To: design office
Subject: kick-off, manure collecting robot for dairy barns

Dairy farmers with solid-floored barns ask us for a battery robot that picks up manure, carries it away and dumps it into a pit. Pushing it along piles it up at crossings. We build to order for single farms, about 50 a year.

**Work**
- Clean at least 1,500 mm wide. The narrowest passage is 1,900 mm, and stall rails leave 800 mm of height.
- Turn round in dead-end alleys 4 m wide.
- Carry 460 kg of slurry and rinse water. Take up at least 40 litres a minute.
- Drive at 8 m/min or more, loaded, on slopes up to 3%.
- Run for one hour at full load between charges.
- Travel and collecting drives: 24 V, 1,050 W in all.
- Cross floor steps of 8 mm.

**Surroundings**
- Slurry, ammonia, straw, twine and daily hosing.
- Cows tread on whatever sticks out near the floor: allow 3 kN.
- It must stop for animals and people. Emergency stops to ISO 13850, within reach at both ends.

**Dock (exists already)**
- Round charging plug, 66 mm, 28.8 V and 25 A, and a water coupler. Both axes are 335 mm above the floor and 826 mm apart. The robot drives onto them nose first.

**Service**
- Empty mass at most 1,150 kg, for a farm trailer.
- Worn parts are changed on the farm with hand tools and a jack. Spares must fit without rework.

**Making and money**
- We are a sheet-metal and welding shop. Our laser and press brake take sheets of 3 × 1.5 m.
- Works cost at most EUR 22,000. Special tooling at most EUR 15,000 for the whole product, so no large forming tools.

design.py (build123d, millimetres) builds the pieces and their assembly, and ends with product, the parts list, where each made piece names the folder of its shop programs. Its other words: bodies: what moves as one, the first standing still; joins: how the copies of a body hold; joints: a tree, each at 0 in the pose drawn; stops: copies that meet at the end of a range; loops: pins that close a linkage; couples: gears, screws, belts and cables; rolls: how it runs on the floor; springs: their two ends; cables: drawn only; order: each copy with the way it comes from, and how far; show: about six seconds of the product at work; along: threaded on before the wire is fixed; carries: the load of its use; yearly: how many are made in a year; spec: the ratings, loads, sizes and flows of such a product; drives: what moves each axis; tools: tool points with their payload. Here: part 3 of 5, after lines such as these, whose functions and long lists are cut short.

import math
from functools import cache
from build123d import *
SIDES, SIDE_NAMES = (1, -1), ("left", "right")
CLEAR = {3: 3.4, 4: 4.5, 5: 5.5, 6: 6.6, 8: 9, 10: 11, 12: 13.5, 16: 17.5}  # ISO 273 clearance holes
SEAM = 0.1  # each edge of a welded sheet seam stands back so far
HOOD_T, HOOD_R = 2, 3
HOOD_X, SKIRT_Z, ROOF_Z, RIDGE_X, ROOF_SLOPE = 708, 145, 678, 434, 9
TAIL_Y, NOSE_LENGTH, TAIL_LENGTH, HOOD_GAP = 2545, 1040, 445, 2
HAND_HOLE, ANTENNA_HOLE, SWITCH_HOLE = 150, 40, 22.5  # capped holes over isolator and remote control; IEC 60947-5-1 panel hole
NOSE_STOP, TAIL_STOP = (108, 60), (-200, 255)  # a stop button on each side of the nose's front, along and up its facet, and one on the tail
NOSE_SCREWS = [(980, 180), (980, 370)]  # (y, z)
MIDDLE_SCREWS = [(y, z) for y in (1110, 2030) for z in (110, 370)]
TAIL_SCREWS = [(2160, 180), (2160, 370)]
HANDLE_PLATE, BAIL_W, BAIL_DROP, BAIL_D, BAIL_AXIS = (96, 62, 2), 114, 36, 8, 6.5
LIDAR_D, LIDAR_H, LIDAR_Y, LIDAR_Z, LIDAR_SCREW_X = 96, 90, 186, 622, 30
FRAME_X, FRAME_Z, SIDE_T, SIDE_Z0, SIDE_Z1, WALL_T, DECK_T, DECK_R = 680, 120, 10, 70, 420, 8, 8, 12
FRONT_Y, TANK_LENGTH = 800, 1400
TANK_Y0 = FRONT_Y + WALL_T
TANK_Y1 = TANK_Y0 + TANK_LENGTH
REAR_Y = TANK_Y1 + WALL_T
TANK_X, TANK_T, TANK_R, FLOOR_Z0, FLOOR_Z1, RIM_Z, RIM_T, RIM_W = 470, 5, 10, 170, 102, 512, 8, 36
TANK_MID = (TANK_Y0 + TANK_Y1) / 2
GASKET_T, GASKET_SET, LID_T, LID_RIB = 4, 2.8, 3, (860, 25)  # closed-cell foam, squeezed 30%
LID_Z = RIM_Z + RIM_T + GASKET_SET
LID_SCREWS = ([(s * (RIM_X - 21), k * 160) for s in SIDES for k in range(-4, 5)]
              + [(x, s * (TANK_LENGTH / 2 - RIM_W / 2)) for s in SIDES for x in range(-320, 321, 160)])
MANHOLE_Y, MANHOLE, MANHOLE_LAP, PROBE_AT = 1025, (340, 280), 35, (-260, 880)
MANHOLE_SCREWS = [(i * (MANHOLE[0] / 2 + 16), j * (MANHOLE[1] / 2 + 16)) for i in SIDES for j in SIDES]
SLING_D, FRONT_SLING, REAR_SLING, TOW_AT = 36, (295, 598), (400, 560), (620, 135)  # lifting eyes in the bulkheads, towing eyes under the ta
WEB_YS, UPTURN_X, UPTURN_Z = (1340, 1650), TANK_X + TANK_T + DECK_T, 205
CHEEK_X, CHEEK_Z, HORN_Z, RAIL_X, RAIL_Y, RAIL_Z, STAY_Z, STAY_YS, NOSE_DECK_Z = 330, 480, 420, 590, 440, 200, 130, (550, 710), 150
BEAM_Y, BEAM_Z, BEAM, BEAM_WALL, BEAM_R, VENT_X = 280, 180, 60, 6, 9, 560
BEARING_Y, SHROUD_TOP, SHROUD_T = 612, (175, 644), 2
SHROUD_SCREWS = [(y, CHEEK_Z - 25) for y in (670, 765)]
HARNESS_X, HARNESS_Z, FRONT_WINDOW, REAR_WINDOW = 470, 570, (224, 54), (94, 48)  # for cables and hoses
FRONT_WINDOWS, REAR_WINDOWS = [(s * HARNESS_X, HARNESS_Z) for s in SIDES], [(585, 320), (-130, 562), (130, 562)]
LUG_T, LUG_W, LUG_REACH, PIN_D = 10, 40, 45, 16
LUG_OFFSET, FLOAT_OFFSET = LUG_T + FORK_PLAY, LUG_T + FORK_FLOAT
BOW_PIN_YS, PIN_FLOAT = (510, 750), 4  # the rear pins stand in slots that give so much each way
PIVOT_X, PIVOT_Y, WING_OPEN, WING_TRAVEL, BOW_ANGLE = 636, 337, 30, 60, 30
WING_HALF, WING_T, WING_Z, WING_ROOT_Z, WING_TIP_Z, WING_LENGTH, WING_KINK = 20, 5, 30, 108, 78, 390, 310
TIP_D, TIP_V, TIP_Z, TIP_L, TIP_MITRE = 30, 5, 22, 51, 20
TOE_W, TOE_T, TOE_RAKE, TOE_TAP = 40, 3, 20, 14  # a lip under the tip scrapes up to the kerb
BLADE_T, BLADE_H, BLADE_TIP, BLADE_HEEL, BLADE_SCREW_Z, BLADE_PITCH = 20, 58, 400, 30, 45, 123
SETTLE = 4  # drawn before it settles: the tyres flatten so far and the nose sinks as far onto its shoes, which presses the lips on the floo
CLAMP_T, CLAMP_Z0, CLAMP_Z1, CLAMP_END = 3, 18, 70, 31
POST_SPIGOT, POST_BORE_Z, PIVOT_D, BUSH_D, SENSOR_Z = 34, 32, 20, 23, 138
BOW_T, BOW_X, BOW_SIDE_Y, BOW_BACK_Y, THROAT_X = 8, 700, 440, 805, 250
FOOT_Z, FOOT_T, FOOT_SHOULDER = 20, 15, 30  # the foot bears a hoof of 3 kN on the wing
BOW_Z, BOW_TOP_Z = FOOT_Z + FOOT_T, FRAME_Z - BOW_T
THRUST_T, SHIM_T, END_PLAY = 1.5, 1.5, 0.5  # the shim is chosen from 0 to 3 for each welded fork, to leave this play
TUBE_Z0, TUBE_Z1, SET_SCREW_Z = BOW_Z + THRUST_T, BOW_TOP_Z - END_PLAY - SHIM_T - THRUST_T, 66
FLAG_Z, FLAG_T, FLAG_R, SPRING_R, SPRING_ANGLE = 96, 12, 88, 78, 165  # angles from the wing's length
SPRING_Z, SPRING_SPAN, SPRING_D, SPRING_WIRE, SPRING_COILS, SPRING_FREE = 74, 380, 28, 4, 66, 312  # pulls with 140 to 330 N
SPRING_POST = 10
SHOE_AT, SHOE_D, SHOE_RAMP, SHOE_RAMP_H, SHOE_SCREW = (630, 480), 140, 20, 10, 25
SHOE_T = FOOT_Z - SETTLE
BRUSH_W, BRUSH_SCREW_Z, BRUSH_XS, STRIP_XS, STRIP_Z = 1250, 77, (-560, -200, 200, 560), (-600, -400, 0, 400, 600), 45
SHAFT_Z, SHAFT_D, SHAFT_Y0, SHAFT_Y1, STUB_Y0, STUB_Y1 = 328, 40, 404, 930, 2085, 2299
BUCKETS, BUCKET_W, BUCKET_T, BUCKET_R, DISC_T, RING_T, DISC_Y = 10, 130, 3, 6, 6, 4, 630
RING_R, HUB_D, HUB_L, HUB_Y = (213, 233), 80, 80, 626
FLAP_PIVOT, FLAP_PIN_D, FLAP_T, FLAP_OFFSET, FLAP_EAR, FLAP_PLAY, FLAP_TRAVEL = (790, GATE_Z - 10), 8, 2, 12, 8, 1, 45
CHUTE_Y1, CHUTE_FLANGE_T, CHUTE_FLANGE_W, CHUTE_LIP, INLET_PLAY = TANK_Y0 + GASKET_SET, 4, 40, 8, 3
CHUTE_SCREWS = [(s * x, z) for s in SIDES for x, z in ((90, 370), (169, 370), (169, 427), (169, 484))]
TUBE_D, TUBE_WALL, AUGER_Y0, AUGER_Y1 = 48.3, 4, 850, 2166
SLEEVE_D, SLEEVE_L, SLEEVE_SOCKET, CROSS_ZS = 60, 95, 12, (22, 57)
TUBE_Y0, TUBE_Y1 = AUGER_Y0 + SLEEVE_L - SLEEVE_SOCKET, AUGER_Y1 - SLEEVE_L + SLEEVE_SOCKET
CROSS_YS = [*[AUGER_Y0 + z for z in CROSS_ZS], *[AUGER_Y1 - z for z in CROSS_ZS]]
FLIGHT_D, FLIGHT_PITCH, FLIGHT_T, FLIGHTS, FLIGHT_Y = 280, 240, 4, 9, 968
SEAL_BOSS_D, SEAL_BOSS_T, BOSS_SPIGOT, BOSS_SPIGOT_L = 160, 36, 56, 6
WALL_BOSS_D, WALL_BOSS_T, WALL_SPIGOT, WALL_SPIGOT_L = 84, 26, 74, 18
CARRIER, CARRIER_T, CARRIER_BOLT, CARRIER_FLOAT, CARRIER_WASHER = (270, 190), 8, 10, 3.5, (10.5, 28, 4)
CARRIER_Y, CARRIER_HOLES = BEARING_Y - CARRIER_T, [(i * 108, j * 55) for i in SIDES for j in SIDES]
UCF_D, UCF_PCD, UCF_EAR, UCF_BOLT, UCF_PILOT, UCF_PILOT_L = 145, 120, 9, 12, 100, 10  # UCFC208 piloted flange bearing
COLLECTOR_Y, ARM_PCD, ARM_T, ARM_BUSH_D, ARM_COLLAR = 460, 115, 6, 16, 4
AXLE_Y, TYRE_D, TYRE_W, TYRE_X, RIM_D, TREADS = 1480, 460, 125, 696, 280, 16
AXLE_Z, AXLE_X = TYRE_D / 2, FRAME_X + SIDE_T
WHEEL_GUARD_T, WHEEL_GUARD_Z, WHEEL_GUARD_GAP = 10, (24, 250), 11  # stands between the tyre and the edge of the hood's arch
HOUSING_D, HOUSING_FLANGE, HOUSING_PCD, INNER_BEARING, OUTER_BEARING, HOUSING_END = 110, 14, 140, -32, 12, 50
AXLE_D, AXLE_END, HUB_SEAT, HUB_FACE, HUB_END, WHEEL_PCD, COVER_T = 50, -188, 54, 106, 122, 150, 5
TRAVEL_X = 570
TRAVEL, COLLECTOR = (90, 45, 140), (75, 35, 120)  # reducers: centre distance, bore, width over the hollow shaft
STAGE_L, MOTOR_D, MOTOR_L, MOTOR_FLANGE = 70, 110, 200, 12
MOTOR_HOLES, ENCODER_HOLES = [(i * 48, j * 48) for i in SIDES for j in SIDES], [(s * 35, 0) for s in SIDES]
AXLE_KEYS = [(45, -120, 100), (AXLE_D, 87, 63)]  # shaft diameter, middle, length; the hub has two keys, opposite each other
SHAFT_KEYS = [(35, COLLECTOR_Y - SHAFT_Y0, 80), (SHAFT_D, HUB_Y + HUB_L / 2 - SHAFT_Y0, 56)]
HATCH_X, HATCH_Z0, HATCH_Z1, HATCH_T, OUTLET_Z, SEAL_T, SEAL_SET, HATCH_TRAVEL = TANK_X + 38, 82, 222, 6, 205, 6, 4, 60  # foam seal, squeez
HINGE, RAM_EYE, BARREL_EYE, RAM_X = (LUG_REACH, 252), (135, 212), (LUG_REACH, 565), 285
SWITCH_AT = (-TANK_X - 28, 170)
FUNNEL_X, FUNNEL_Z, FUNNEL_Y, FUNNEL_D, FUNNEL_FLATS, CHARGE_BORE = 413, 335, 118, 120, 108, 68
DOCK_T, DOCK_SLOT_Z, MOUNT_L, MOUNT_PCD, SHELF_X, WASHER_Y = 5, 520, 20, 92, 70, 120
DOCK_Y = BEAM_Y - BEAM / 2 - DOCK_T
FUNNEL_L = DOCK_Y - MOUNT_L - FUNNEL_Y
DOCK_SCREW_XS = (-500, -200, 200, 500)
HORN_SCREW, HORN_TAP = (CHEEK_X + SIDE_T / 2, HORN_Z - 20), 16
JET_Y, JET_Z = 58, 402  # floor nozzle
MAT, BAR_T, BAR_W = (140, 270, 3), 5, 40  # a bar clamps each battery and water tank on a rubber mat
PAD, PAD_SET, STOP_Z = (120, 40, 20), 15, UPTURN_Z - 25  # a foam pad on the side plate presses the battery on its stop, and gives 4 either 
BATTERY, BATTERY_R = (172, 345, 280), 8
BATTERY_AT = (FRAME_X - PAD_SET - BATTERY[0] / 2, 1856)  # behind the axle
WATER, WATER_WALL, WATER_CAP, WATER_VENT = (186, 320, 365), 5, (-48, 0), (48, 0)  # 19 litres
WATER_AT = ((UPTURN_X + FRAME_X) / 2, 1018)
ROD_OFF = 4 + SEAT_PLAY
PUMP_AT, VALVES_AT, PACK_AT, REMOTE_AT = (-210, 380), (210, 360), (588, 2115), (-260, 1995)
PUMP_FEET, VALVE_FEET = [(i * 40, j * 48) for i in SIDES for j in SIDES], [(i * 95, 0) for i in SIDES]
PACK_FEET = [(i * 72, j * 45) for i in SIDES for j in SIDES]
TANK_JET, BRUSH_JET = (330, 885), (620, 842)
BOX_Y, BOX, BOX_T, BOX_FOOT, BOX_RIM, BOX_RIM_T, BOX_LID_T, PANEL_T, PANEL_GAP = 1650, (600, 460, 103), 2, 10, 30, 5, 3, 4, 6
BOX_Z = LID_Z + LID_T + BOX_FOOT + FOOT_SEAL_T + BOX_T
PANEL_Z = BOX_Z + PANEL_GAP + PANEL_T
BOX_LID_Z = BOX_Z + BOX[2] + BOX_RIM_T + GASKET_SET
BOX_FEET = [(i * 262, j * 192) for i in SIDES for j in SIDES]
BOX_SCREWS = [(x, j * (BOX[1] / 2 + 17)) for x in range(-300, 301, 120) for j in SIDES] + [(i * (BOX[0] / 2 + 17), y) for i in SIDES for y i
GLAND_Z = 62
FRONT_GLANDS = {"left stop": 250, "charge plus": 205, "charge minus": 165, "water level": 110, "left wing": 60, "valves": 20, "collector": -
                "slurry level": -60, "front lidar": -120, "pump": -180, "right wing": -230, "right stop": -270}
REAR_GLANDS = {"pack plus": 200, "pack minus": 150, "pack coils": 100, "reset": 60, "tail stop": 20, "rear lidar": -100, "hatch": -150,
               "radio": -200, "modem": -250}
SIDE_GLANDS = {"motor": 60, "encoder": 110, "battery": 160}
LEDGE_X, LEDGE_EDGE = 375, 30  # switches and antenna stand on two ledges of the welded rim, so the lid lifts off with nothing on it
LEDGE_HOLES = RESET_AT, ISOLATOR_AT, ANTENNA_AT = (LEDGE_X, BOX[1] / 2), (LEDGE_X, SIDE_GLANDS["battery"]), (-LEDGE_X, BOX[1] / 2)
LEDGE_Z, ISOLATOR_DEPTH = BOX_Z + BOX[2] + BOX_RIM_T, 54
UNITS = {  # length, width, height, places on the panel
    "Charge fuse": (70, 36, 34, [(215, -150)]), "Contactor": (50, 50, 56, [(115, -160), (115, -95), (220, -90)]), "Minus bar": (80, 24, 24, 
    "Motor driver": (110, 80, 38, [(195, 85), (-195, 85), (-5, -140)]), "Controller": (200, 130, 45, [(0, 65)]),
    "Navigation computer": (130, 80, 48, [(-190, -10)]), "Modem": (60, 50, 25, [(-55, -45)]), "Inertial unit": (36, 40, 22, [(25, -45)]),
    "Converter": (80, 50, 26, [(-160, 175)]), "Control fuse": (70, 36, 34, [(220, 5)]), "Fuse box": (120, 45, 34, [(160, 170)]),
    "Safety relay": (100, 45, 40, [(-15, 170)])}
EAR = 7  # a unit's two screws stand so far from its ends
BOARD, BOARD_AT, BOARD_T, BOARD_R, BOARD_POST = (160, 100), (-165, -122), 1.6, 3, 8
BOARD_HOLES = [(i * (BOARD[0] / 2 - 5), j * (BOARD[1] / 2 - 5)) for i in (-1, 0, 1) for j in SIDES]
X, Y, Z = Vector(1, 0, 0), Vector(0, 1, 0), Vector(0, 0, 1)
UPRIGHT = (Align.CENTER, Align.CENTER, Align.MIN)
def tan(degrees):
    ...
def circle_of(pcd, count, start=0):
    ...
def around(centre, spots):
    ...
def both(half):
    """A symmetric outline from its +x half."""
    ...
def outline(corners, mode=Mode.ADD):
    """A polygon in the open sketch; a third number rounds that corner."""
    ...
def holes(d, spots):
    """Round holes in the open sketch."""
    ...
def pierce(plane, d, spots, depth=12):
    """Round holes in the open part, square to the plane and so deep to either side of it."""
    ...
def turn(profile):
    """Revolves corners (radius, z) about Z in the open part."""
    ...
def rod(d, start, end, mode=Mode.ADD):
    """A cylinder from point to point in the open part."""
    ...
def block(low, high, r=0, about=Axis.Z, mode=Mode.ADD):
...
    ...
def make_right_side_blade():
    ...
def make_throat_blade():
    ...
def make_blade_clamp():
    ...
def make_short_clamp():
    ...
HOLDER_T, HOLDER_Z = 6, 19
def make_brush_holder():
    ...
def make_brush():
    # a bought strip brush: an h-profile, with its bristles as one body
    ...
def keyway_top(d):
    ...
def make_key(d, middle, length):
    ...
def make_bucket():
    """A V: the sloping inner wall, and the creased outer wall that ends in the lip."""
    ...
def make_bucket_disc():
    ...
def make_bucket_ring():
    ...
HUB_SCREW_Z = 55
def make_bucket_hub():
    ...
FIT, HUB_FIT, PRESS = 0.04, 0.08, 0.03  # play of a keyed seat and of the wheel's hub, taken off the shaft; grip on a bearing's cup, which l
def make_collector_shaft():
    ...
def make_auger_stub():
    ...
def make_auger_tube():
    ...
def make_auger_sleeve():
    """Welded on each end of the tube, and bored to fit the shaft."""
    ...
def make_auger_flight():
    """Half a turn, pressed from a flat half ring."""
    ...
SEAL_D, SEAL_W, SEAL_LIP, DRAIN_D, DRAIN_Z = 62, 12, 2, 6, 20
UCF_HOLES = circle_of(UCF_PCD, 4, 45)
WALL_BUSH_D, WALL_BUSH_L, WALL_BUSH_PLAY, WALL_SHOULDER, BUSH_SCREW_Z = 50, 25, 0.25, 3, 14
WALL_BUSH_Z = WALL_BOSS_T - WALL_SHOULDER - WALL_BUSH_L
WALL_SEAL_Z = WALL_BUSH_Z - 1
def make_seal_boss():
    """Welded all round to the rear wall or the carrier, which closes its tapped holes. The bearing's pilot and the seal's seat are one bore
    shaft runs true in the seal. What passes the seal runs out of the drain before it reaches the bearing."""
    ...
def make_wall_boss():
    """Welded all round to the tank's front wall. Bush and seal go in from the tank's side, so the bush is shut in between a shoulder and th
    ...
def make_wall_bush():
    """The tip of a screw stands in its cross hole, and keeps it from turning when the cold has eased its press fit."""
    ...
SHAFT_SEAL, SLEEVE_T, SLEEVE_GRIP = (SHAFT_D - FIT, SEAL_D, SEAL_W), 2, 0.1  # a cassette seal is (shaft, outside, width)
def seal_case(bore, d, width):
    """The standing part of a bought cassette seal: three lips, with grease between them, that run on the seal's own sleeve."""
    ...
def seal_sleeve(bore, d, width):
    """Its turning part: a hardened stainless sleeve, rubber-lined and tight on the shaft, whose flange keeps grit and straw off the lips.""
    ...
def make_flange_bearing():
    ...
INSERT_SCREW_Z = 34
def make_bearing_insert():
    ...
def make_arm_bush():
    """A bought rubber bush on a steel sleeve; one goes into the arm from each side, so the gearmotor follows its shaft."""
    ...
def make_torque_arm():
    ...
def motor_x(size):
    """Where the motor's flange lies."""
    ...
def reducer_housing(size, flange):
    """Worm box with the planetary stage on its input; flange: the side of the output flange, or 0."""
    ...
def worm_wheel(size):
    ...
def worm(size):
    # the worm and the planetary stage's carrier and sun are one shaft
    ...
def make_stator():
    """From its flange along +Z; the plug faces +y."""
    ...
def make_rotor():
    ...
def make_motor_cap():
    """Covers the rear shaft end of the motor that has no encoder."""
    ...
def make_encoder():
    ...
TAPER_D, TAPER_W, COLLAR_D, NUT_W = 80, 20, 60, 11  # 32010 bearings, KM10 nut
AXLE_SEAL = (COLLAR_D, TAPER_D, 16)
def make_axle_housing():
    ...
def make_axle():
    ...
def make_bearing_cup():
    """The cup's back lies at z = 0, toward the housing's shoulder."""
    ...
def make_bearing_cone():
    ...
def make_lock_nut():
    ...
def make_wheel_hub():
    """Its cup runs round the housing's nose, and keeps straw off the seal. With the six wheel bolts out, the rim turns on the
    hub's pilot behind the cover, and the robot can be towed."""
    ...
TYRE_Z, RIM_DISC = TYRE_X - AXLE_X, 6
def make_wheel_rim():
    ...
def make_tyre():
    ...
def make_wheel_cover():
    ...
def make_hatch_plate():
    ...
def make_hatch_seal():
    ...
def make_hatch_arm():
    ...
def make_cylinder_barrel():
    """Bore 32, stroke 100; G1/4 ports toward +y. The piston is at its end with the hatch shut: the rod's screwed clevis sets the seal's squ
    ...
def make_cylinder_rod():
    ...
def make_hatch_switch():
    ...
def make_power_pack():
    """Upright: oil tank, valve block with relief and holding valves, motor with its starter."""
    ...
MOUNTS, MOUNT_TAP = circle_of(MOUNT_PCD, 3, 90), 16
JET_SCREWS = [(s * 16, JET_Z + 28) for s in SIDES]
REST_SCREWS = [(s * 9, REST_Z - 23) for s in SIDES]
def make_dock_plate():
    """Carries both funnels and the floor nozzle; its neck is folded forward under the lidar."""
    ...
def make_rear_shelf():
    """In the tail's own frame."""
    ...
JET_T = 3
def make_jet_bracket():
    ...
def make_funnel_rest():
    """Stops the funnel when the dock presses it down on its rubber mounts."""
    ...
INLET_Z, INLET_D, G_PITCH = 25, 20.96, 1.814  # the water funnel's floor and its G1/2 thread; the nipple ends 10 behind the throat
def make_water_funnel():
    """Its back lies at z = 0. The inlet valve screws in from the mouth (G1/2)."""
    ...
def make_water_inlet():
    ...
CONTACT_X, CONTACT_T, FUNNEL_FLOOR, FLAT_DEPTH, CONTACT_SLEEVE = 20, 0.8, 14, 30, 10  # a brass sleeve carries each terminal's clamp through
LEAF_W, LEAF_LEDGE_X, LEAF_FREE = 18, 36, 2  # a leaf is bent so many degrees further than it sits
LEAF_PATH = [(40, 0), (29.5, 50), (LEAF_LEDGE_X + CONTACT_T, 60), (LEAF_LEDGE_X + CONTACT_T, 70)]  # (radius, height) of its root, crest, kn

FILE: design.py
LEAF_WINDOW_W, LEAF_WINDOW_R, LEAF_WINDOW = 34, 7, [(74, LEAF_LEDGE_X), (64, 28)]  # (length, floor's x) of the pocket and the opening behind each leaf


def make_charge_funnel():
    r, bore = FUNNEL_D / 2, CHARGE_BORE / 2
    with BuildPart() as funnel:
        turn([(0, 0), (r - 1, 0), (r, 1), (r, FUNNEL_L - 1), (r - 1, FUNNEL_L), (r - 3, FUNNEL_L), (bore, FUNNEL_L - 16), (bore, FUNNEL_FLOOR), (0, FUNNEL_FLOOR)])
        with Locations(*[(s * (FUNNEL_FLATS / 2 + 10), 0, FUNNEL_L) for s in SIDES]):
            Box(20, FUNNEL_D, 2 * FLAT_DEPTH, mode=Mode.SUBTRACT)
        for length, x in LEAF_WINDOW:
            with BuildSketch(*[Plane((s * x, 0, FUNNEL_FLOOR + length / 2), x_dir=Z, z_dir=X * s) for s in SIDES]):
                RectangleRounded(length, LEAF_WINDOW_W, LEAF_WINDOW_R)
            extrude(amount=r, mode=Mode.SUBTRACT)
        pierce(Plane.XY, 6, MOUNTS, MOUNT_TAP)
        pierce(Plane.XY, CONTACT_SLEEVE, [(s * CONTACT_X, 0) for s in SIDES], FUNNEL_FLOOR + 1)
    return funnel.part


def make_charge_contact():
    """Tinned bronze leaf, whose tip presses on the ledge in its window and is free to lift outward. The dock's plug of 66 lifts its crest by 4, with
    about 10 N; the bore stops the plug at 5, where the leaf has used 60% of its spring-back."""
    path = [(x, 0, z) for x, z in ((CONTACT_X - LEAF_W / 2, 0), *LEAF_PATH)]
    with BuildPart() as leaf:
        fold(CONTACT_T, 4 * CONTACT_T, Z, *strip(path, Y, -LEAF_W / 2, LEAF_W / 2))
        pierce(Plane.XY, CLEAR[6], [(CONTACT_X, 0)], 2)
    return leaf.part


def make_rubber_mount():
    """Bobbin 20 x 20 with an M6 stud and an M6 tapped end."""
    with BuildPart() as mount:
        turn([(3, 0), (10, 0), (10, 2), (9, MOUNT_L / 2), (10, MOUNT_L - 2), (10, MOUNT_L), (3, MOUNT_L), (3, MOUNT_L + 12), (0, MOUNT_L + 12), (0, 9), (3, 9)])
    return mount.part


HEAD_D, CHANNEL_SLOPE, FLUTE_R, FLUTE_DEPTH = 26, 35, 90, 6  # a flute stiffens each long side


def water_body(inset=0):
    """The water tank's outside, or the room so far inside it."""
    with BuildPart() as body:
        Box(*(size - 2 * inset for size in WATER))
        fillet(body.edges(), 22 - inset)
        with Locations(*[(s * (WATER[0] / 2 + FLUTE_R - FLUTE_DEPTH), 0) for s in SIDES]):
            Cylinder(FLUTE_R + inset, WATER[2], mode=Mode.SUBTRACT)
        half, floor = BAR_W / 2 + 0.2 + inset * tan(CHANNEL_SLOPE / 2), WATER[2] / 2 - BAR_T - inset
        with BuildSketch(Plane.XZ):  # the hold-down bar lies in a channel
            outline(both([(half, floor), (half + 2 * BAR_T / tan(CHANNEL_SLOPE), floor + 2 * BAR_T)]))
        extrude(amount=WATER[1], both=True, mode=Mode.SUBTRACT)
    return body.part


def make_water_tank():
    with BuildPart() as tank:
        add(water_body())
        add(water_body(WATER_WALL), mode=Mode.SUBTRACT)
        pierce(level(WATER[2] / 2), HEAD_D, [WATER_CAP, WATER_VENT])
    return tank.part


HEAD_BARBS, HEAD_LEAD, HEAD_H = [(0, -14), (0, 0), (0, 14)], (14, 0), 36  # suction, on to the next tank (or plugged), fill; the level switch's lead


def make_tank_head():
    """Spin-welded head with three barbs: a float valve shuts the fill, and the dip tube carries a low-level switch."""
    with BuildPart() as head:
        turn([(0, 20), (22, 20), (22, 0), (HEAD_D / 2 - 0.1, 0), (HEAD_D / 2 - 0.1, -12), (12, -12), (12, -85), (6, -85), (6, 15 - WATER[2]), (4, 15 - WATER[2]),
              (4, 5), (0, 5)])
        for x, y in HEAD_BARBS:
            rod(10, (x, y, 20), (x, y, HEAD_H))
        rod(8, (*HEAD_LEAD, 20), (*HEAD_LEAD, HEAD_H))
    return head.part


def make_tank_vent():
    """Spin-welded, open stub: the tank stays free of pressure even if the float valve sticks."""
    r = HEAD_D / 2 - 0.1
    with BuildPart() as vent:
        turn([(10.5, -8), (r, -8), (r, 0), (22, 0), (22, 4), (r, 4), (r, HEAD_H), (10.5, HEAD_H)])
    return vent.part


def hold_down(span):
    with BuildPart() as bar:
        with BuildSketch():
            RectangleRounded(span + 2 * ROD_OFF + 26, BAR_W, 8)
            holes(CLEAR[8], [(s * (span / 2 + ROD_OFF), 0) for s in SIDES])
        extrude(amount=BAR_T)
    return bar.part


def make_seat_pad():
    with BuildPart() as pad:
        with BuildSketch():
            RectangleRounded(*PAD[:2], 10)
        extrude(amount=PAD[2])
    return pad.part


def make_seat_mat():
    with BuildPart() as mat:
        with BuildSketch():
            RectangleRounded(*MAT[:2], 10)
        extrude(amount=MAT[2])
    return mat.part


def make_battery_bar():
    return hold_down(BATTERY[1])


def make_tank_bar():
    return hold_down(WATER[1])


POLE_X, POLE_Y, POLE_H, POLE_RADII, FUSE_H = -50, 130, 18, (9.5, 8.5), 46


def make_battery():
    with BuildPart() as battery:
        Box(*BATTERY, align=UPRIGHT)
        fillet(battery.edges(), BATTERY_R)
        with Locations(*[(POLE_X, s * POLE_Y, BATTERY[2]) for s in SIDES]):
            Cone(*POLE_RADII, POLE_H, align=UPRIGHT)
    return battery.part


def make_main_fuse():
    """Clamps on the plus pole, so that no cable lies ahead of it."""
    with BuildPart() as fuse:
        block((-20, -20, 2), (20, 20, FUSE_H - 10), 4)
        rod(8, (0, 0, FUSE_H - 10), (0, 0, FUSE_H))
        Cone(*POLE_RADII, POLE_H, align=UPRIGHT, mode=Mode.SUBTRACT)
    return fuse.part


PUMP_PORTS = [(-70, -14), (-70, 14), (-25, 0)]


def make_water_pump():
    """Diaphragm pump with a strainer on its two inlets."""
    with BuildPart() as pump:
        with BuildSketch():
            RectangleRounded(100, 114, 8)
            holes(CLEAR[6], PUMP_FEET)
        extrude(amount=4)
        block((-25, -20, 4), (25, 20, 20))
        rod(62, (-10, 0, 45), (100, 0, 45))
        rod(76, (-50, 0, 45), (-10, 0, 45))
        rod(56, (-70, 0, 15), (-70, 0, 85))
        for x, y in PUMP_PORTS:
            rod(12, (x, y, 75), (x, y, 103))
        rod(14, (80, 0, 70), (80, 0, 90))  # plug
    return pump.part


VALVE_PORTS = [(x, -18) for x in range(-72, 73, 18)]


def make_valve_block():
    """Four coils; one inlet and eight outlets on top."""
    with BuildPart() as valves:
        with BuildSketch():
            RectangleRounded(210, 60, 6)
            holes(CLEAR[6], VALVE_FEET)
        extrude(amount=4)
        block((-84, -28, 4), (84, 28, 44), 3)
        for x, y in VALVE_PORTS:
            rod(10, (x, y, 44), (x, y, 62))
        for x in (-60, -20, 20, 60):
            block((x - 15, -2, 44), (x + 15, 26, 84), 3)
        rod(14, (0, 28, 24), (0, 42, 24))  # plug
    return valves.part


REMOTE, HOLSTER, HOLSTER_T, HOLSTER_R = (94, 50, 140), (100, 60, 55), 2, 3


def make_holster():
    """A length of rectangular tube, tacked on the tank's lid so that it drains."""
    with BuildPart() as tube:
        with BuildSketch():
            RectangleRounded(*HOLSTER[:2], HOLSTER_R)
            offset(amount=-HOLSTER_T, mode=Mode.SUBTRACT)
        extrude(amount=HOLSTER[2])
    return tube.part


def make_remote():
    with BuildPart() as remote:
        block((-REMOTE[0] / 2, -REMOTE[1] / 2, 0), (REMOTE[0] / 2, REMOTE[1] / 2, REMOTE[2]), 12, Axis.Y)
        for x in (-20, 20):
            for z in (72, 96, 120):
                rod(16, (x, 0, z), (x, -REMOTE[1] / 2 - 3, z))
    return remote.part


# ---------------------------------------------------------------- control box: z counts from its floor
GLAND_AT = {**{name: facing((x, -BOX[1] / 2 - BOX_T, GLAND_Z), -Y) for name, x in FRONT_GLANDS.items()},
            **{name: facing((x, BOX[1] / 2 + BOX_T, GLAND_Z), Y) for name, x in REAR_GLANDS.items()},
            **{f"{side} {name}": facing((s * (BOX[0] / 2 + BOX_T), y, GLAND_Z), X * s) for s, side in zip(SIDES, SIDE_NAMES) for name, y in SIDE_GLANDS.items()}}
GLANDS, GLAND_HOLE = list(GLAND_AT.values()), 16.3


def make_control_box():
    """Floor, front and rear wall; the two ends are welded in all round."""
    section = [(0, y, z) for y, z in both([(BOX[1] / 2, 0), (BOX[1] / 2, BOX[2])])]
    with BuildPart() as box:
        fold(BOX_T, BOX_T, Y, *strip([section[k] for k in (1, 0, 3, 2)], X, -BOX[0] / 2 - BOX_T, BOX[0] / 2 + BOX_T))
        pierce(Plane.XY, CLEAR[8], BOX_FEET)
        for name in FRONT_GLANDS | REAR_GLANDS:
            pierce(Plane(GLAND_AT[name]), GLAND_HOLE, [(0, 0)])
    return box.part


def make_box_end():
    with BuildPart() as end:
        with BuildSketch():
            outline(both([(BOX[1] / 2 - SEAM, SEAM, BOX_T), (BOX[1] / 2 - SEAM, BOX[2])]))
            holes(GLAND_HOLE, [(y, GLAND_Z) for y in SIDE_GLANDS.values()])
        extrude(amount=BOX_T)
    return end.part


def box_frame(t, hole, opening=True, ledges=False):
    x, y = BOX[0] / 2 + BOX_RIM, BOX[1] / 2 + BOX_RIM
    tip, front = LEDGE_X + LEDGE_EDGE, ISOLATOR_AT[1] - LEDGE_EDGE
    with BuildPart() as frame:
        with BuildSketch():
            outline(both([(x, -y, 12), *([(x, front, 12), (tip, front, 12), (tip, y, 12)] if ledges else [(x, y, 12)])]))
            holes(hole, BOX_SCREWS)
            if opening:
                RectangleRounded(BOX[0] - 4, BOX[1] - 4, 5, mode=Mode.SUBTRACT)
            if ledges:
                holes(SWITCH_HOLE, LEDGE_HOLES)
        extrude(amount=t)
    return frame.part


def make_box_rim():
    return box_frame(BOX_RIM_T, 5, ledges=True)


def make_box_gasket():
    return box_frame(GASKET_T, CLEAR[5])


def make_box_lid():
    return box_frame(BOX_LID_T, CLEAR[5], opening=False)

def unit_screws(name):
    length, _, _, places = UNITS[name]
    return [(x + s * (length / 2 + EAR), y) for x, y in places for s in SIDES]


UNIT_SCREWS = [spot for name in UNITS for spot in unit_screws(name)]


def make_panel():
    with BuildPart() as panel:
        with BuildSketch():
            RectangleRounded(BOX[0] - 44, BOX[1] - 44, 8)
            holes(CLEAR[8], BOX_FEET)
            holes(4, UNIT_SCREWS)
            holes(3, around(BOARD_AT, BOARD_HOLES))
        extrude(amount=PANEL_T)
    return panel.part


def make_unit(name, studs=False, fins=0):
    """A bought electrical unit on two ears, with two studs or a keyed socket on top."""
    length, width, height, _ = UNITS[name]
    with BuildPart() as unit:
        with BuildSketch():
            RectangleRounded(length + 2 * EAR + 12, min(width, 30), 4)
            holes(CLEAR[4], [(s * (length / 2 + EAR), 0) for s in SIDES])
        extrude(amount=3)
        block((-length / 2, -width / 2, 0), (length / 2, width / 2, height - 8), 4)
        if studs:
            for s in SIDES:
                rod(8, (s * length / 4, 0, height - 8), (s * length / 4, 0, height))
        else:
            block((-length / 2 + 6, -8, height - 8), (length / 2 - 6, 8, height), 2)
        for k in range(fins):
            for s in SIDES:
                block((-length / 2 + 5, s * (16 + 7 * k) - 1, height - 8), (length / 2 - 5, s * (16 + 7 * k) + 1, height - 2))
    return unit.part


def make_board():
    with BuildPart() as board:
        with BuildSketch():
            RectangleRounded(*BOARD, BOARD_R)
            holes(3.2, BOARD_HOLES)
        extrude(amount=BOARD_T)
    return board.part


def make_board_post():
    with BuildPart() as post:
        with BuildSketch():
            RegularPolygon(2.75, 6, major_radius=False)
        extrude(amount=BOARD_POST)
        rod(3, (0, 0, 0), (0, 0, -PANEL_T))
        rod(3, (0, 0, BOARD_POST), (0, 0, 2), Mode.SUBTRACT)
    return post.part


def panel_switch(head, depth=34):
    """M22 panel switch with that head; its contact block hangs below."""
    with BuildPart() as switch:
        turn([(0, -depth), (10, -depth), (10, -14), (11, -14), (11, 0), *head])
    return switch.part


def make_stop_button():
    return panel_switch([(16, 0), (16, 12), (10, 14), (10, 21), (20, 23), (20, 33, 5), (0, 36)])


def make_reset_button():
    return panel_switch([(15, 0), (15, 10), (11, 10), (11, 13, 1), (0, 13)])


def make_isolator():
    with BuildPart() as switch:
        add(panel_switch([(24, 0), (24, 8), (9, 10), (9, 14), (0, 14)], ISOLATOR_DEPTH))
        block((-26, -5, 12), (26, 5, 28), 4)
    return switch.part


ANTENNA_D, ANTENNA_H = 24, 65


def make_antenna():
    """It stands out through the roof, since box and hood shut radio out."""
    with BuildPart() as antenna:
        turn([(0, -12), (11, -12), (11, 0), (20, 0), (20, 8), (ANTENNA_D / 2, 12), (ANTENNA_D / 2, ANTENNA_H, 8), (0, ANTENNA_H)])
    return antenna.part


def make_gland():
    with BuildPart() as gland:
        turn([(5.1, -8), (8, -8), (8, 0), (7.6, 3.5), (7.6, 5.5), (10.6, 5.5), (10.6, 19), (7.6, 25), (5.1, 25)])
        with BuildSketch():
            RegularPolygon(9.5, 6, major_radius=False)
            holes(10.2, [(0, 0)])
        extrude(amount=3.5)
    return gland.part


# ---------------------------------------------------------------- standard parts
FLATS = {5: 8, 6: 10, 8: 13, 10: 16, 12: 18, 14: 21, 16: 24, 22: 30}


def shank(d, length):
    turn([(0, 0), (d / 2, 0), (d / 2, 0.6 - length), (d / 2 - 0.6, -length), (0, -length)])


def hexagon(flats, z0, z1, mode=Mode.ADD):
    with BuildSketch(level(z0)) as sketch:
        RegularPolygon(flats / 2, 6, major_radius=False)
    extrude(sketch.sketch, amount=z1 - z0, mode=mode)


@cache
def hex_bolt(d, length):
    with BuildPart() as bolt:
        shank(d, length)
        hexagon(FLATS[d], 0, {6: 4, 8: 5.3, 10: 6.4, 12: 7.5, 14: 8.8, 16: 10}[d])
    return bolt.part


@cache
def cap_screw(d, length):
    with BuildPart() as screw:
        shank(d, length)
        rod({3: 5.5, 4: 7, 5: 8.5, 6: 10, 8: 13, 10: 16, 12: 18}[d], (0, 0, 0), (0, 0, d))
        hexagon(0.8 * d, 0.45 * d, d, Mode.SUBTRACT)
    return screw.part


@cache
def button_screw(d, length):
    r, high = {5: 4.75, 6: 5.25, 8: 7}[d], 0.55 * d
    with BuildPart() as screw:
        with BuildSketch(Plane.XZ):
            with BuildLine():
                Polyline((0.38 * d, high), (0, high), (0, 0), (r, 0), (r, 0.15 * high))
                RadiusArc((r, 0.15 * high), (0.38 * d, high), -0.8 * r)
            make_face()
        revolve(axis=Axis.Z)
        shank(d, length)
        hexagon(0.62 * d, 0.4 * high, high, Mode.SUBTRACT)
    return screw.part


@cache
def stud(d, length):
    """A set screw or threaded rod."""
    with BuildPart() as part:
        shank(d, length)
    return part.part


@cache
def nut(d, high, insert=0):
    with BuildPart() as part:
        hexagon(FLATS[d], 0, high)
        if insert:
            turn([(0, high), (0.47 * FLATS[d], high), (0.4 * FLATS[d], high + insert), (0, high + insert)])
        Hole(d / 2)
    return part.part


def make_dome_nut():
    with BuildPart() as part:
        hexagon(FLATS[6], 0, 4.8)
        turn([(0, 4.8), (4.75, 4.8), (4.75, 12, 4.5), (0, 12)])
        rod(6, (0, 0, 0), (0, 0, 7.2), Mode.SUBTRACT)
    return part.part


def make_clip():
    with BuildPart() as clip:
        with BuildSketch():
            Circle(11.5)
            holes(12, [(0, 0)])
            Rectangle(12, 10, align=(Align.MIN, Align.CENTER), mode=Mode.SUBTRACT)
        extrude(amount=1.3)
    return clip.part


# ---------------------------------------------------------------- places
HERE = Location()
TAIL_PLACE = Location((0, TAIL_Y, 0), (0, 0, 180))
ENDS = [HERE, TAIL_PLACE]
AXLES = [facing((s * AXLE_X, AXLE_Y, AXLE_Z), X * s, Y * s) for s in SIDES]  # z outward, y up
TRAVELS = [facing((s * TRAVEL_X, AXLE_Y, AXLE_Z), -X, Z) for s in SIDES]  # the motors stand upright, and lift off their reducers
COLLECTOR_PLACE = across(COLLECTOR_Y).location * Pos(0, SHAFT_Z)
WHEEL_GUARDS = [Location((0, AXLE_Y + end * (TYRE_D / 2 + WHEEL_GUARD_GAP + WHEEL_GUARD_T / 2), 0), (0, 0, 180 * (s < 0))) for s in SIDES for end in (-1, 1)]
WINGS = [wing_place(s) for s in SIDES]
BOX_PLACE = Pos(0, BOX_Y, BOX_Z)
BOX_LID, LEDGE = Pos(0, BOX_Y, BOX_LID_Z), Pos(0, BOX_Y, LEDGE_Z)
PANEL = Pos(0, BOX_Y, PANEL_Z)
FUNNELS = [across(DOCK_Y - MOUNT_L).location * Pos(s * FUNNEL_X, FUNNEL_Z) for s in SIDES]  # charge, water
SEAL_BOSSES = [facing((0, CARRIER_Y, SHAFT_Z), -Y), facing((0, REAR_Y, SHAFT_Z), Y, -X), facing((0, FRONT_Y, SHAFT_Z), -Y)]
FLANGE_BEARINGS = [p * Pos(0, 0, SEAL_BOSS_T) for p in SEAL_BOSSES[:2]]
SHAFT_SEALS = [p * Location((0, 0, z), (180, 0, 0)) for p, z in zip(SEAL_BOSSES, (SEAL_LIP + SEAL_W, SEAL_LIP + SEAL_W, WALL_SEAL_Z))]  # z toward the slurry
DECK_TOP, NOSE_DECK_TOP = FRAME_Z + DECK_T, NOSE_DECK_Z + DECK_T
SEAT_Z = DECK_TOP + MAT[2]
ARM_BUSH_TOP = NOSE_DECK_TOP + ARM_T + 2 * ARM_COLLAR
BATTERIES = [Location((s * BATTERY_AT[0], BATTERY_AT[1], SEAT_Z), (0, 0, 180 * (s < 0))) for s in SIDES]
STOP_BUTTONS = [*NOSE_STOPS, TAIL_PLACE * on_roof(*TAIL_STOP)]
SHOES = [Pos(s * SHOE_AT[0], SHOE_AT[1], SETTLE) for s in SIDES]
TOES = [Pos(on_wing(s, WING_LENGTH + TIP_D / 2, TIP_V, TIP_Z)) for s in SIDES]
POSTS = [Location((s * PIVOT_X, PIVOT_Y, FRAME_Z), (0, 0, 90)) for s in SIDES]
BRUSH_Y = BOW_BACK_Y + SIDE_T + HOLDER_T


def on_shaft(y):
    """On the collector's axis, z toward the tail, y up."""
    return facing((0, y, SHAFT_Z), Y, -X)


def motor_place(gearbox, size):
    return gearbox * facing((motor_x(size), size[0], 0), X, -Z)


def behind(side, spot):
    return Vector(side * RAM_X, REAR_Y + spot[0], spot[1])


def plates(x, t):
    """Places of a lengthwise plate on both sides, from x outward."""
    return [along(x).location, along(-x - t).location]


def flipped(z, t):
    """Places of a level plate and of the same plate turned over for the right side."""
    return [Pos(0, 0, z), Location((0, 0, z + t), (0, 180, 0))]


MOTORS = [*[motor_place(p, TRAVEL) for p in TRAVELS], motor_place(COLLECTOR_PLACE, COLLECTOR)]
RAMS = [facing(behind(s, BARREL_EYE), behind(s, RAM_EYE) - behind(s, BARREL_EYE), -X) for s in SIDES]
FORK_OFFSET = dict(zip(SIDES, (LUG_OFFSET, FLOAT_OFFSET)))
BOW_PINS = [(s, Vector(s * (RAIL_X + SIDE_T / 2), y, FRAME_Z + LUG_REACH)) for s in SIDES for y in BOW_PIN_YS]
HATCH_PINS = [(s, behind(s, spot)) for spot in (HINGE, BARREL_EYE, RAM_EYE) for s in SIDES]
PINS = [facing(p + X * (s * (LUG_OFFSET + LUG_T / 2)), X * s) for s, p in BOW_PINS[:2] + HATCH_PINS[:1] + HATCH_PINS[2:]]
LONG_PINS = [facing(p + X * (s * (FLOAT_OFFSET + LUG_T / 2)), X * s) for s, p in BOW_PINS[2:] + HATCH_PINS[1:2]]
HOOD_SCREWS = [facing((s * (HOOD_X + HOOD_T), y, z), X * s) for y, z in NOSE_SCREWS + MIDDLE_SCREWS + TAIL_SCREWS for s in SIDES]
CLAMPS = [blade_seats(s)[k] for k in (0, 1) for s in SIDES] + [BACK_SEAT]
SHORT_CLAMPS = [blade_seats(s)[2] for s in SIDES]
WING_SCREWS = [p for seat in CLAMPS[:2] for p in spots_on(seat, clamp_holes(3), BLADE_T + CLAMP_T)]
BLADE_SCREWS = [p for seats, count in ((CLAMPS[2:], 3), (SHORT_CLAMPS, 2)) for seat in seats for p in spots_on(seat, clamp_holes(count), BLADE_T + CLAMP_T)]
NOZZLES = [(facing((0, JET_Y, JET_Z), -Z), JET_T), (BUCKET_JET, SHROUD_T), *[(facing((x, y, LID_Z), -Z), LID_T) for x, y in both([TANK_JET])],
           *[(facing((s * BRUSH_JET[0], BRUSH_JET[1], FRAME_Z), -Z), DECK_T) for s in SIDES]]  # with the sheet that each goes through
WASHERS = [(end * Pos(0, WASHER_Y, LIDAR_Z), DOCK_T) for end in ENDS]
WATER_TANKS = [Location((s * WATER_AT[0], WATER_AT[1], SEAT_Z + WATER[2] / 2), (0, 0, 180 * (s < 0))) for s in SIDES]
TANK_HEADS = [p * Pos(*WATER_CAP, WATER[2] / 2) for p in WATER_TANKS]
BAIL_REST = math.degrees(math.asin((BAIL_AXIS - BAIL_D / 2 - 0.02) / BAIL_DROP))
TANK_ROD, BATTERY_ROD, LID_TOP = 395, 315, LID_Z + LID_T
MANHOLE_PLACE, PROBE = Pos(0, MANHOLE_Y, LID_TOP), Pos(*PROBE_AT, LID_TOP)
POST_HEAD_Z = SPRING_D / 2 + 0.5  # the heads of the spring's posts lie so far under it


def copies(piece, places):
    return [place * piece for place in places]


def stacked(places, z, flip=False):
    return [place * Location((0, 0, z), (180 * flip, 0, 0)) for place in places]


def patterned(places, spots, z=0, flip=False):
    return [p for place in places for p in spots_on(place, spots, z, flip)]


def unit_places(name):
    return spots_on(PANEL, UNITS[name][3])


if __name__ == "__main__":
    assembly = Compound(children=[
        # frame and tank
        HERE * make_tank_trough(),  # Tank trough-1
        across(TANK_Y0).location * make_front_bulkhead(),  # Front bulkhead-1
        across(REAR_Y).location * make_rear_bulkhead(),  # Rear bulkhead-1
        Pos(0, TANK_MID, RIM_Z) * make_tank_rim(),  # Tank rim-1
        HERE * make_left_deck(),  # Left deck-1
        HERE * make_right_deck(),  # Right deck-1
        *copies(make_bay_web(), [facing((0, y + WALL_T * (s > 0), 0), Y * -s, X * s) for s in SIDES for y in WEB_YS]),  # Bay web
        *copies(make_side_plate(), plates(FRAME_X, SIDE_T)),  # Side plate
        *copies(make_wheel_guard(), WHEEL_GUARDS),  # Wheel guard
        *copies(make_battery_stop(), [Location((s * UPTURN_X, BATTERY_AT[1], STOP_Z), (0, 0, 180 * (s < 0))) for s in SIDES]),  # Battery stop
        *copies(make_hood_boss(), stacked(HOOD_SCREWS, AXLE_X - HOOD_X - HOOD_T)),  # Hood boss
        *copies(make_cheek(), plates(CHEEK_X, SIDE_T)),  # Cheek
        across(BEARING_Y + SIDE_T).location * make_bearing_plate(),  # Bearing plate-1
        Pos(0, 0, NOSE_DECK_Z) * make_nose_deck(),  # Nose deck-1
        Pos(0, BEAM_Y, BEAM_Z) * make_nose_beam(),  # Nose beam-1
        along(0).location * make_wheel_skid(),  # Wheel skid-1
        *copies(make_beam_cap(), stacked([beam_end(s) for s in SIDES], -WALL_T)),  # Beam cap
        *copies(make_rail_stay(), [Pos(s * (CHEEK_X + SIDE_T + RAIL_X) / 2, sum(STAY_YS) / 2, STAY_Z) for s in SIDES]),  # Rail stay
        *copies(make_bow_rail(), plates(RAIL_X, SIDE_T)),  # Bow rail
        *copies(make_lug(), [facing(p + X * (k * FORK_OFFSET[s]), X, -Z) for s, p in HATCH_PINS[:2] for k in SIDES]),  # Hatch lug
        *copies(make_lug(), [facing(p, X, -Z) for s, p in HATCH_PINS[2:4]]),  # Hatch lug
        *copies(make_lug(), [facing((x, REAR_Y + LUG_REACH, z), X, -Z) for x, z in both([TOW_AT])]),  # Tow lug
        *copies(grommet(*FRONT_WINDOW), spots_on(across(TANK_Y0), FRONT_WINDOWS)),  # Front grommet
        *copies(grommet(*REAR_WINDOW), spots_on(across(REAR_Y), REAR_WINDOWS)),  # Rear grommet
        Pos(0, TANK_MID, RIM_Z + RIM_T) * make_tank_gasket(),  # Tank gasket-1
        Pos(0, TANK_MID, LID_Z) * make_tank_lid(),  # Tank lid-1
        *copies(make_box_foot(), spots_on(Pos(0, BOX_Y, LID_TOP), BOX_FEET)),  # Box foot
        *copies(make_lid_rib(), [across(BOX_Y + y).location * Pos(0, LID_Z) for x, y in BOX_FEET[:2]]),  # Lid rib
        *copies(hex_bolt(8, 16), spots_on(Pos(0, TANK_MID, LID_TOP), LID_SCREWS)),  # Lid bolt
        *copies(make_box_foot(), spots_on(MANHOLE_PLACE, MANHOLE_SCREWS, -LID_T, flip=True)),  # Manhole boss
        MANHOLE_PLACE * make_manhole_gasket(),  # Manhole gasket-1
        MANHOLE_PLACE * Pos(0, 0, GASKET_SET) * make_manhole_cover(),  # Manhole cover-1
        *copies(hex_bolt(8, 20), spots_on(MANHOLE_PLACE, MANHOLE_SCREWS, GASKET_SET + LID_T)),  # Manhole bolt
        PROBE * make_level_probe(),  # Level probe-1
        *copies(nut(22, 5), stacked([PROBE], -LID_T, flip=True)),  # Probe ring
        HERE * make_shroud(),  # Shroud-1
        *copies(hex_bolt(8, 12), [facing((s * (SHROUD[0][0] + SHROUD_T), y, z), X * s) for s in SIDES for y, z in SHROUD_SCREWS]),  # Shroud bolt
        HERE * make_chute(),  # Chute-1
        HERE * make_inlet_flap(),  # Inlet flap-1
        facing((0, *FLAP_PIVOT), X) * make_flap_pin(),  # Flap pin-1
        across(CHUTE_Y1 + CHUTE_FLANGE_T).location * make_chute_flange(),  # Chute flange-1
        across(TANK_Y0 + GASKET_T).location * make_chute_gasket(),  # Chute gasket-1
        *copies(hex_bolt(8, 16), spots_on(across(CHUTE_Y1 + CHUTE_FLANGE_T), CHUTE_SCREWS, flip=True)),  # Chute bolt
        # bucket wheel and auger
        on_shaft(HUB_Y) * make_bucket_hub(),  # Bucket hub-1
        on_shaft(DISC_Y) * make_bucket_disc(),  # Bucket disc-1
        *copies(make_bucket(), [on_shaft(DISC_Y + DISC_T) * Rot(0, 0, k * 360 / BUCKETS) for k in range(BUCKETS)]),  # Bucket
        on_shaft(DISC_Y + DISC_T + BUCKET_W) * make_bucket_ring(),  # Bucket ring-1
        facing((0, HUB_Y + HUB_SCREW_Z, SHAFT_Z + keyway_top(SHAFT_D) - 0.3 + 16), Z) * stud(10, 16),  # Hub set screw-1
        on_shaft(SHAFT_Y0) * make_collector_shaft(),  # Collector shaft-1
        on_shaft(SHAFT_Y0) * make_key(*SHAFT_KEYS[0]),  # Collector key-1
        on_shaft(SHAFT_Y0) * make_key(*SHAFT_KEYS[1]),  # Bucket key-1
        on_shaft(TUBE_Y0) * make_auger_tube(),  # Auger tube-1
        *copies(make_auger_sleeve(), [on_shaft(AUGER_Y0), facing((0, AUGER_Y1, SHAFT_Z), -Y)]),  # Auger sleeve
        *copies(make_auger_flight(), [on_shaft(FLIGHT_Y + (k + 0.5) * FLIGHT_PITCH / 2) * Rot(0, 0, 180 * k) for k in range(FLIGHTS)]),  # Auger flight
        on_shaft(STUB_Y0) * make_auger_stub(),  # Auger stub-1
        *copies(hex_bolt(12, 80), [facing((SLEEVE_D / 2, y, SHAFT_Z), X) for y in CROSS_YS]),  # Cross bolt
        *copies(nut(12, 10.8, 3.6), [facing((-SLEEVE_D / 2, y, SHAFT_Z), -X) for y in CROSS_YS]),  # Cross nut
        *copies(make_seal_boss(), SEAL_BOSSES[:2]),  # Seal boss
        SEAL_BOSSES[2] * make_wall_boss(),  # Wall boss-1
        SEAL_BOSSES[0] * Pos(0, 0, -CARRIER_T) * make_bearing_carrier(),  # Bearing carrier-1
        *copies(ring(*CARRIER_WASHER), spots_on(SEAL_BOSSES[0], CARRIER_HOLES)),  # Carrier washer
        *copies(hex_bolt(CARRIER_BOLT, 25), spots_on(SEAL_BOSSES[0], CARRIER_HOLES, CARRIER_WASHER[2])),  # Carrier bolt
        SEAL_BOSSES[2] * Pos(0, 0, WALL_BUSH_Z) * make_wall_bush(),  # Wall bush-1
        SEAL_BOSSES[2] * facing((WALL_BOSS_D / 2, 0, BUSH_SCREW_Z), X) * cap_screw(6, 20),  # Bush screw-1
        *copies(seal_case(*SHAFT_SEAL), SHAFT_SEALS),  # Shaft seal
        *copies(seal_sleeve(*SHAFT_SEAL), SHAFT_SEALS),  # Shaft seal sleeve
        *copies(make_flange_bearing(), FLANGE_BEARINGS),  # Flange bearing
        *copies(make_bearing_insert(), FLANGE_BEARINGS),  # Bearing insert
        *copies(stud(8, 8), [p * facing((0, (SHAFT_D - FIT) / 2 + 8, INSERT_SCREW_Z), Y) for p in FLANGE_BEARINGS]),  # Bearing set screw
        *copies(hex_bolt(UCF_BOLT, 25), patterned(FLANGE_BEARINGS, UCF_HOLES, UCF_EAR)),  # Bearing bolt
        COLLECTOR_PLACE * reducer_housing(COLLECTOR, 0),  # Collector reducer-1
        COLLECTOR_PLACE * worm_wheel(COLLECTOR),  # Collector worm wheel-1
        COLLECTOR_PLACE * Pos(0, COLLECTOR[0]) * worm(COLLECTOR),  # Collector worm-1
        COLLECTOR_PLACE * Pos(0, 0, COLLECTOR[2] / 2) * ring(13.5, 44, 4),  # End washer-1
        COLLECTOR_PLACE * Pos(0, 0, COLLECTOR[2] / 2 + 4) * hex_bolt(12, 30),  # End bolt-1
        HERE * make_torque_arm(),  # Torque arm-1
        *copies(hex_bolt(8, 20), spots_on(across(ARM_Y - ARM_T).location * Pos(0, SHAFT_Z), circle_of(ARM_PCD, 4, 45))),  # Arm bolt
        *copies(make_arm_bush(), spots_on(level(NOSE_DECK_TOP), ARM_FEET) + spots_on(level(ARM_BUSH_TOP), ARM_FEET, flip=True)),  # Arm bush
        *copies(ring(8.4, 24, 2), spots_on(level(ARM_BUSH_TOP), ARM_FEET)),  # Arm washer
        *copies(hex_bolt(8, 25), spots_on(level(ARM_BUSH_TOP + 2), ARM_FEET)),  # Arm foot bolt
        # travel drives and wheels
        TRAVELS[0] * reducer_housing(TRAVEL, -1),  # Left reducer-1
        TRAVELS[1] * reducer_housing(TRAVEL, 1),  # Right reducer-1
        *copies(worm_wheel(TRAVEL), [p * Rot(0, 0, -90) for p in TRAVELS]),  # Travel worm wheel
        *copies(worm(TRAVEL), [p * Pos(0, TRAVEL[0]) for p in TRAVELS]),  # Travel worm
        *copies(make_stator(), MOTORS),  # Motor stator
        *copies(make_rotor(), MOTORS),  # Motor rotor
        *copies(cap_screw(6, 25), patterned(MOTORS, MOTOR_HOLES, MOTOR_FLANGE)),  # Motor screw
        *copies(make_encoder(), stacked(MOTORS[:2], MOTOR_L)),  # Encoder
        MOTORS[2] * Pos(0, 0, MOTOR_L) * make_motor_cap(),  # Motor cap-1
        *copies(cap_screw(4, 10), patterned(MOTORS, ENCODER_HOLES, MOTOR_L + 3)),  # Encoder screw
        *copies(make_axle_housing(), AXLES),  # Axle housing
        *copies(cap_screw(12, 40), patterned(AXLES, circle_of(HOUSING_PCD, 6), HOUSING_FLANGE)),  # Housing screw
        *copies(make_bearing_cup(), stacked(AXLES, OUTER_BEARING) + stacked(AXLES, INNER_BEARING + TAPER_W, flip=True)),  # Bearing cup
        *copies(make_bearing_cone(), stacked(AXLES, OUTER_BEARING) + stacked(AXLES, INNER_BEARING + TAPER_W, flip=True)),  # Bearing cone
        *copies(seal_case(*AXLE_SEAL), stacked(AXLES, HOUSING_END - AXLE_SEAL[2])),  # Axle seal
        *copies(seal_sleeve(*AXLE_SEAL), stacked(AXLES, HOUSING_END - AXLE_SEAL[2])),  # Axle seal sleeve
        *copies(make_axle(), AXLES),  # Axle
        *copies(make_lock_nut(), stacked(AXLES, INNER_BEARING, flip=True)),  # Lock nut
        *copies(make_key(*AXLE_KEYS[0]), AXLES),  # Reducer key
        *copies(make_key(*AXLE_KEYS[1]), [p * Rot(0, 0, a) for a in (0, 180) for p in AXLES]),  # Hub key
        *copies(make_wheel_hub(), AXLES),  # Wheel hub
        *copies(make_wheel_rim(), AXLES),  # Wheel rim
        *copies(make_tyre(), stacked(AXLES, TYRE_Z + TYRE_W / 2)),  # Tyre
        *copies(hex_bolt(12, 20), patterned(AXLES, circle_of(WHEEL_PCD, 6), HUB_FACE + RIM_DISC)),  # Wheel bolt
        *copies(make_wheel_cover(), stacked(AXLES, HUB_END)),  # Wheel cover
        *copies(ring(17, 30, 3), stacked(AXLES, HUB_END + COVER_T)),  # Centre washer
        *copies(hex_bolt(16, 35), stacked(AXLES, HUB_END + COVER_T + 3)),  # Centre bolt
        # hatch
        Pos(0, REAR_Y) * make_hatch_plate(),  # Hatch plate-1
        across(REAR_Y + SEAL_SET).location * make_hatch_seal(),  # Hatch seal-1
        *copies(make_hatch_arm(), [Pos(0, REAR_Y) * along(s * RAM_X).location for s in SIDES]),  # Hatch arm
        *copies(ring(PIN_D + 0.1, PIN_D + 2, LUG_T), [facing(p - X * (LUG_T / 2), X) for s, p in HATCH_PINS[:2] + HATCH_PINS[4:]]),  # Hatch bush
        *copies(make_cylinder_barrel(), RAMS),  # Cylinder barrel
        *copies(make_cylinder_rod(), RAMS),  # Cylinder rod
        *copies(make_pin(), PINS),  # Pin
        *copies(make_long_pin(), LONG_PINS),  # Long pin
        *copies(make_clip(), stacked(PINS, -PIN_GRIP - 1.32) + stacked(LONG_PINS, -LONG_GRIP - 1.32)),  # Pin clip
        across(TANK_Y1).location * Pos(*SWITCH_AT) * make_hatch_switch(),  # Hatch switch-1
        across(TANK_Y1).location * Pos(*SWITCH_AT) * nut(12, 6),  # Switch nut-1
        Pos(*PACK_AT, DECK_TOP) * make_power_pack(),  # Power pack-1
        *copies(hex_bolt(8, 12), spots_on(Pos(*PACK_AT, DECK_TOP + 4), PACK_FEET)),  # Pack bolt
        # bow, wings and brush
        Pos(0, 0, BOW_TOP_Z) * make_bow_top(),  # Bow top-1
        across(BOW_BACK_Y + SIDE_T).location * make_bow_back(),  # Bow back-1
        HERE * make_left_bow_arm(),  # Left bow arm-1

        HERE * make_right_bow_arm(),  # Right bow arm-1
        *copies(make_bow_side(), plates(BOW_X - SIDE_T, SIDE_T)),  # Bow side
        *copies(make_bow_foot(), flipped(FOOT_Z, FOOT_T)),  # Bow foot
        *copies(make_bow_lug(), [facing(p + X * (k * FORK_OFFSET[s]), X * k, Y * k) for s, p in BOW_PINS for k in SIDES]),  # Bow lug
        *copies(make_wear_shoe(), SHOES),  # Wear shoe
        *copies(cap_screw(10, 25), patterned(SHOES, SHOE_HOLES, SHOE_T + FOOT_T)),  # Shoe screw
        WINGS[0] * make_left_wing_beam(),  # Left wing beam-1
        WINGS[1] * make_right_wing_beam(),  # Right wing beam-1
        WINGS[0] * make_left_wing_back(),  # Left wing back-1
        WINGS[1] * make_right_wing_back(),  # Right wing back-1
        *copies(make_wing_tip(), [p * Pos(WING_LENGTH + TIP_D / 2, -s * TIP_V, TIP_Z) for s, p in zip(SIDES, WINGS)]),  # Wing tip
        *copies(make_wing_toe(), TOES),  # Wing toe
        *copies(button_screw(6, 12), stacked(TOES, -TOE_T, flip=True)),  # Toe screw
        *copies(make_pivot_tube(), stacked(WINGS, TUBE_Z0)),  # Pivot tube
        *copies(make_wing_flag(), [p * Location((0, 0, FLAG_Z + FLAG_T / 2), (180 * (s < 0), 0, 0)) for s, p in zip(SIDES, WINGS)]),  # Wing flag
        *copies(make_pivot_pin(), stacked(WINGS, FOOT_Z)),  # Pivot pin
        *copies(stud(8, 12), [p * facing((-SPOT_R - 3.4 / tan(59) - 12, 0, SET_SCREW_Z), -X) for p in WINGS]),  # Pivot set screw
        *copies(make_magnet(), stacked(WINGS, FOOT_Z + PIVOT_PIN_L - MAGNET_T)),  # Magnet
        *copies(make_flanged_bush(), stacked(WINGS, BOW_Z)),  # Lower bush
        *copies(ring(PIVOT_D, BUSH_D, 14), stacked(WINGS, BOW_TOP_Z)),  # Upper bush
        *copies(ring(PIVOT_D + 0.2, 38, THRUST_T), stacked(WINGS, TUBE_Z1 + END_PLAY / 2)),  # Thrust washer
        *copies(ring(PIVOT_D + 0.2, 28, SHIM_T), stacked(WINGS, TUBE_Z1 + END_PLAY / 2 + THRUST_T)),  # Pivot shim
        *copies(make_wing_post(), POSTS),  # Wing post
        *copies(button_screw(6, 12), stacked(POSTS, POST_FLAT_Z)),  # Post screw
        *copies(stud(5, 10), [p * facing(((BUSH_D - 0.1) / 2 + 10, 0, SENSOR_Z - FRAME_Z), X) for p in POSTS]),  # Sensor screw
        *copies(puck(BUSH_D - 0.1, 22), stacked(WINGS, SENSOR_Z - 8)),  # Wing sensor
        *copies(cap_screw(SPRING_POST, 45), [facing(spring_ends(s)[0] - Z * POST_HEAD_Z, -Z) for s in SIDES]),  # Spring screw
        *copies(cap_screw(SPRING_POST, 60), [facing(spring_ends(s)[1] - Z * POST_HEAD_Z, -Z) for s in SIDES]),  # Anchor screw
        *copies(nut(SPRING_POST, 5), [facing((p.X, p.Y, z), -Z) for k, z in enumerate((FLAG_Z, BOW_TOP_Z)) for p in (spring_ends(s)[k] for s in SIDES)]),  # Jam nut
        *copies(make_wing_spring(), stacked([facing(a, b - a, Z) for a, b in map(spring_ends, SIDES)], SPRING_POST / 2)),  # Wing spring
        CLAMPS[0].location * make_left_wing_blade(),  # Left wing blade-1
        CLAMPS[1].location * make_right_wing_blade(),  # Right wing blade-1
        CLAMPS[2].location * make_left_bow_blade(),  # Left bow blade-1
        CLAMPS[3].location * make_right_bow_blade(),  # Right bow blade-1
        SHORT_CLAMPS[0].location * make_left_side_blade(),  # Left side blade-1
        SHORT_CLAMPS[1].location * make_right_side_blade(),  # Right side blade-1
        BACK_SEAT.location * make_throat_blade(),  # Throat blade-1
        *copies(make_blade_clamp(), [seat.offset(BLADE_T).location for seat in CLAMPS]),  # Blade clamp
        *copies(make_short_clamp(), [seat.offset(BLADE_T).location for seat in SHORT_CLAMPS]),  # Short clamp
        *copies(button_screw(8, 40), WING_SCREWS),  # Wing screw
        *copies(nut(8, 6.8, 2.4), stacked(WING_SCREWS, -CLAMP_T - BLADE_T - WING_T, flip=True)),  # Wing screw nut
        *copies(button_screw(8, 30), BLADE_SCREWS),  # Blade screw
        across(BRUSH_Y).location * make_brush_holder(),  # Brush holder-1
        Pos(0, BRUSH_Y) * make_brush(),  # Brush-1
        *copies(button_screw(6, 8), spots_on(across(BRUSH_Y + 3), [(x, STRIP_Z - 7) for x in STRIP_XS], flip=True)),  # Brush screw
        *copies(ring(8.4, 16, 1.6), spots_on(across(BRUSH_Y), [(x, BRUSH_SCREW_Z) for x in BRUSH_XS], flip=True)),  # Brush washer
        *copies(hex_bolt(8, 16), spots_on(across(BRUSH_Y + 1.6), [(x, BRUSH_SCREW_Z) for x in BRUSH_XS], flip=True)),  # Brush clamp bolt
        # docking, lidars and water
        HERE * make_dock_plate(),  # Dock plate-1
        *copies(hex_bolt(6, 12), spots_on(across(DOCK_Y), [(x, BEAM_Z) for x in DOCK_SCREW_XS])),  # Dock bolt
        *copies(hex_bolt(6, 16), spots_on(across(DOCK_Y), both([HORN_SCREW]))),  # Horn bolt
        *copies(make_funnel_rest(), [Pos(s * FUNNEL_X, 0) for s in SIDES]),  # Funnel rest
        *copies(cap_screw(5, 10), spots_on(across(DOCK_Y - JET_T), both(around((FUNNEL_X, 0), REST_SCREWS)))),  # Rest screw
        FUNNELS[0] * make_charge_funnel(),  # Charge funnel-1
        FUNNELS[1] * make_water_funnel(),  # Water funnel-1
        FUNNELS[1] * Pos(0, 0, INLET_Z) * make_water_inlet(),  # Water inlet-1
        *copies(make_charge_contact(), [FUNNELS[0] * Location((0, 0, FUNNEL_FLOOR), (0, 0, a)) for a in (0, 180)]),  # Charge contact
        *copies(ring(6.4, CONTACT_SLEEVE, FUNNEL_FLOOR), spots_on(FUNNELS[0], [(s * CONTACT_X, 0) for s in SIDES])),  # Contact sleeve
        *copies(button_screw(6, 25), spots_on(FUNNELS[0], [(s * CONTACT_X, 0) for s in SIDES], FUNNEL_FLOOR + CONTACT_T)),  # Contact screw
        *copies(ring(6.4, 18, 1.6), spots_on(FUNNELS[0], [(s * CONTACT_X, 0) for s in SIDES], flip=True)),  # Contact washer
        *copies(nut(6, 5.2), spots_on(FUNNELS[0], [(s * CONTACT_X, 0) for s in SIDES], -1.6, flip=True)),  # Contact nut
        *copies(make_rubber_mount(), patterned(FUNNELS, MOUNTS, -MOUNT_L)),  # Rubber mount
        *copies(cap_screw(6, 12), patterned(FUNNELS, MOUNTS, -MOUNT_L - DOCK_T, flip=True)),  # Mount screw
        HERE * make_jet_bracket(),  # Jet bracket-1
        *copies(cap_screw(5, 10), spots_on(across(DOCK_Y - JET_T), JET_SCREWS)),  # Jet bracket screw
        TAIL_PLACE * make_rear_shelf(),  # Rear shelf-1
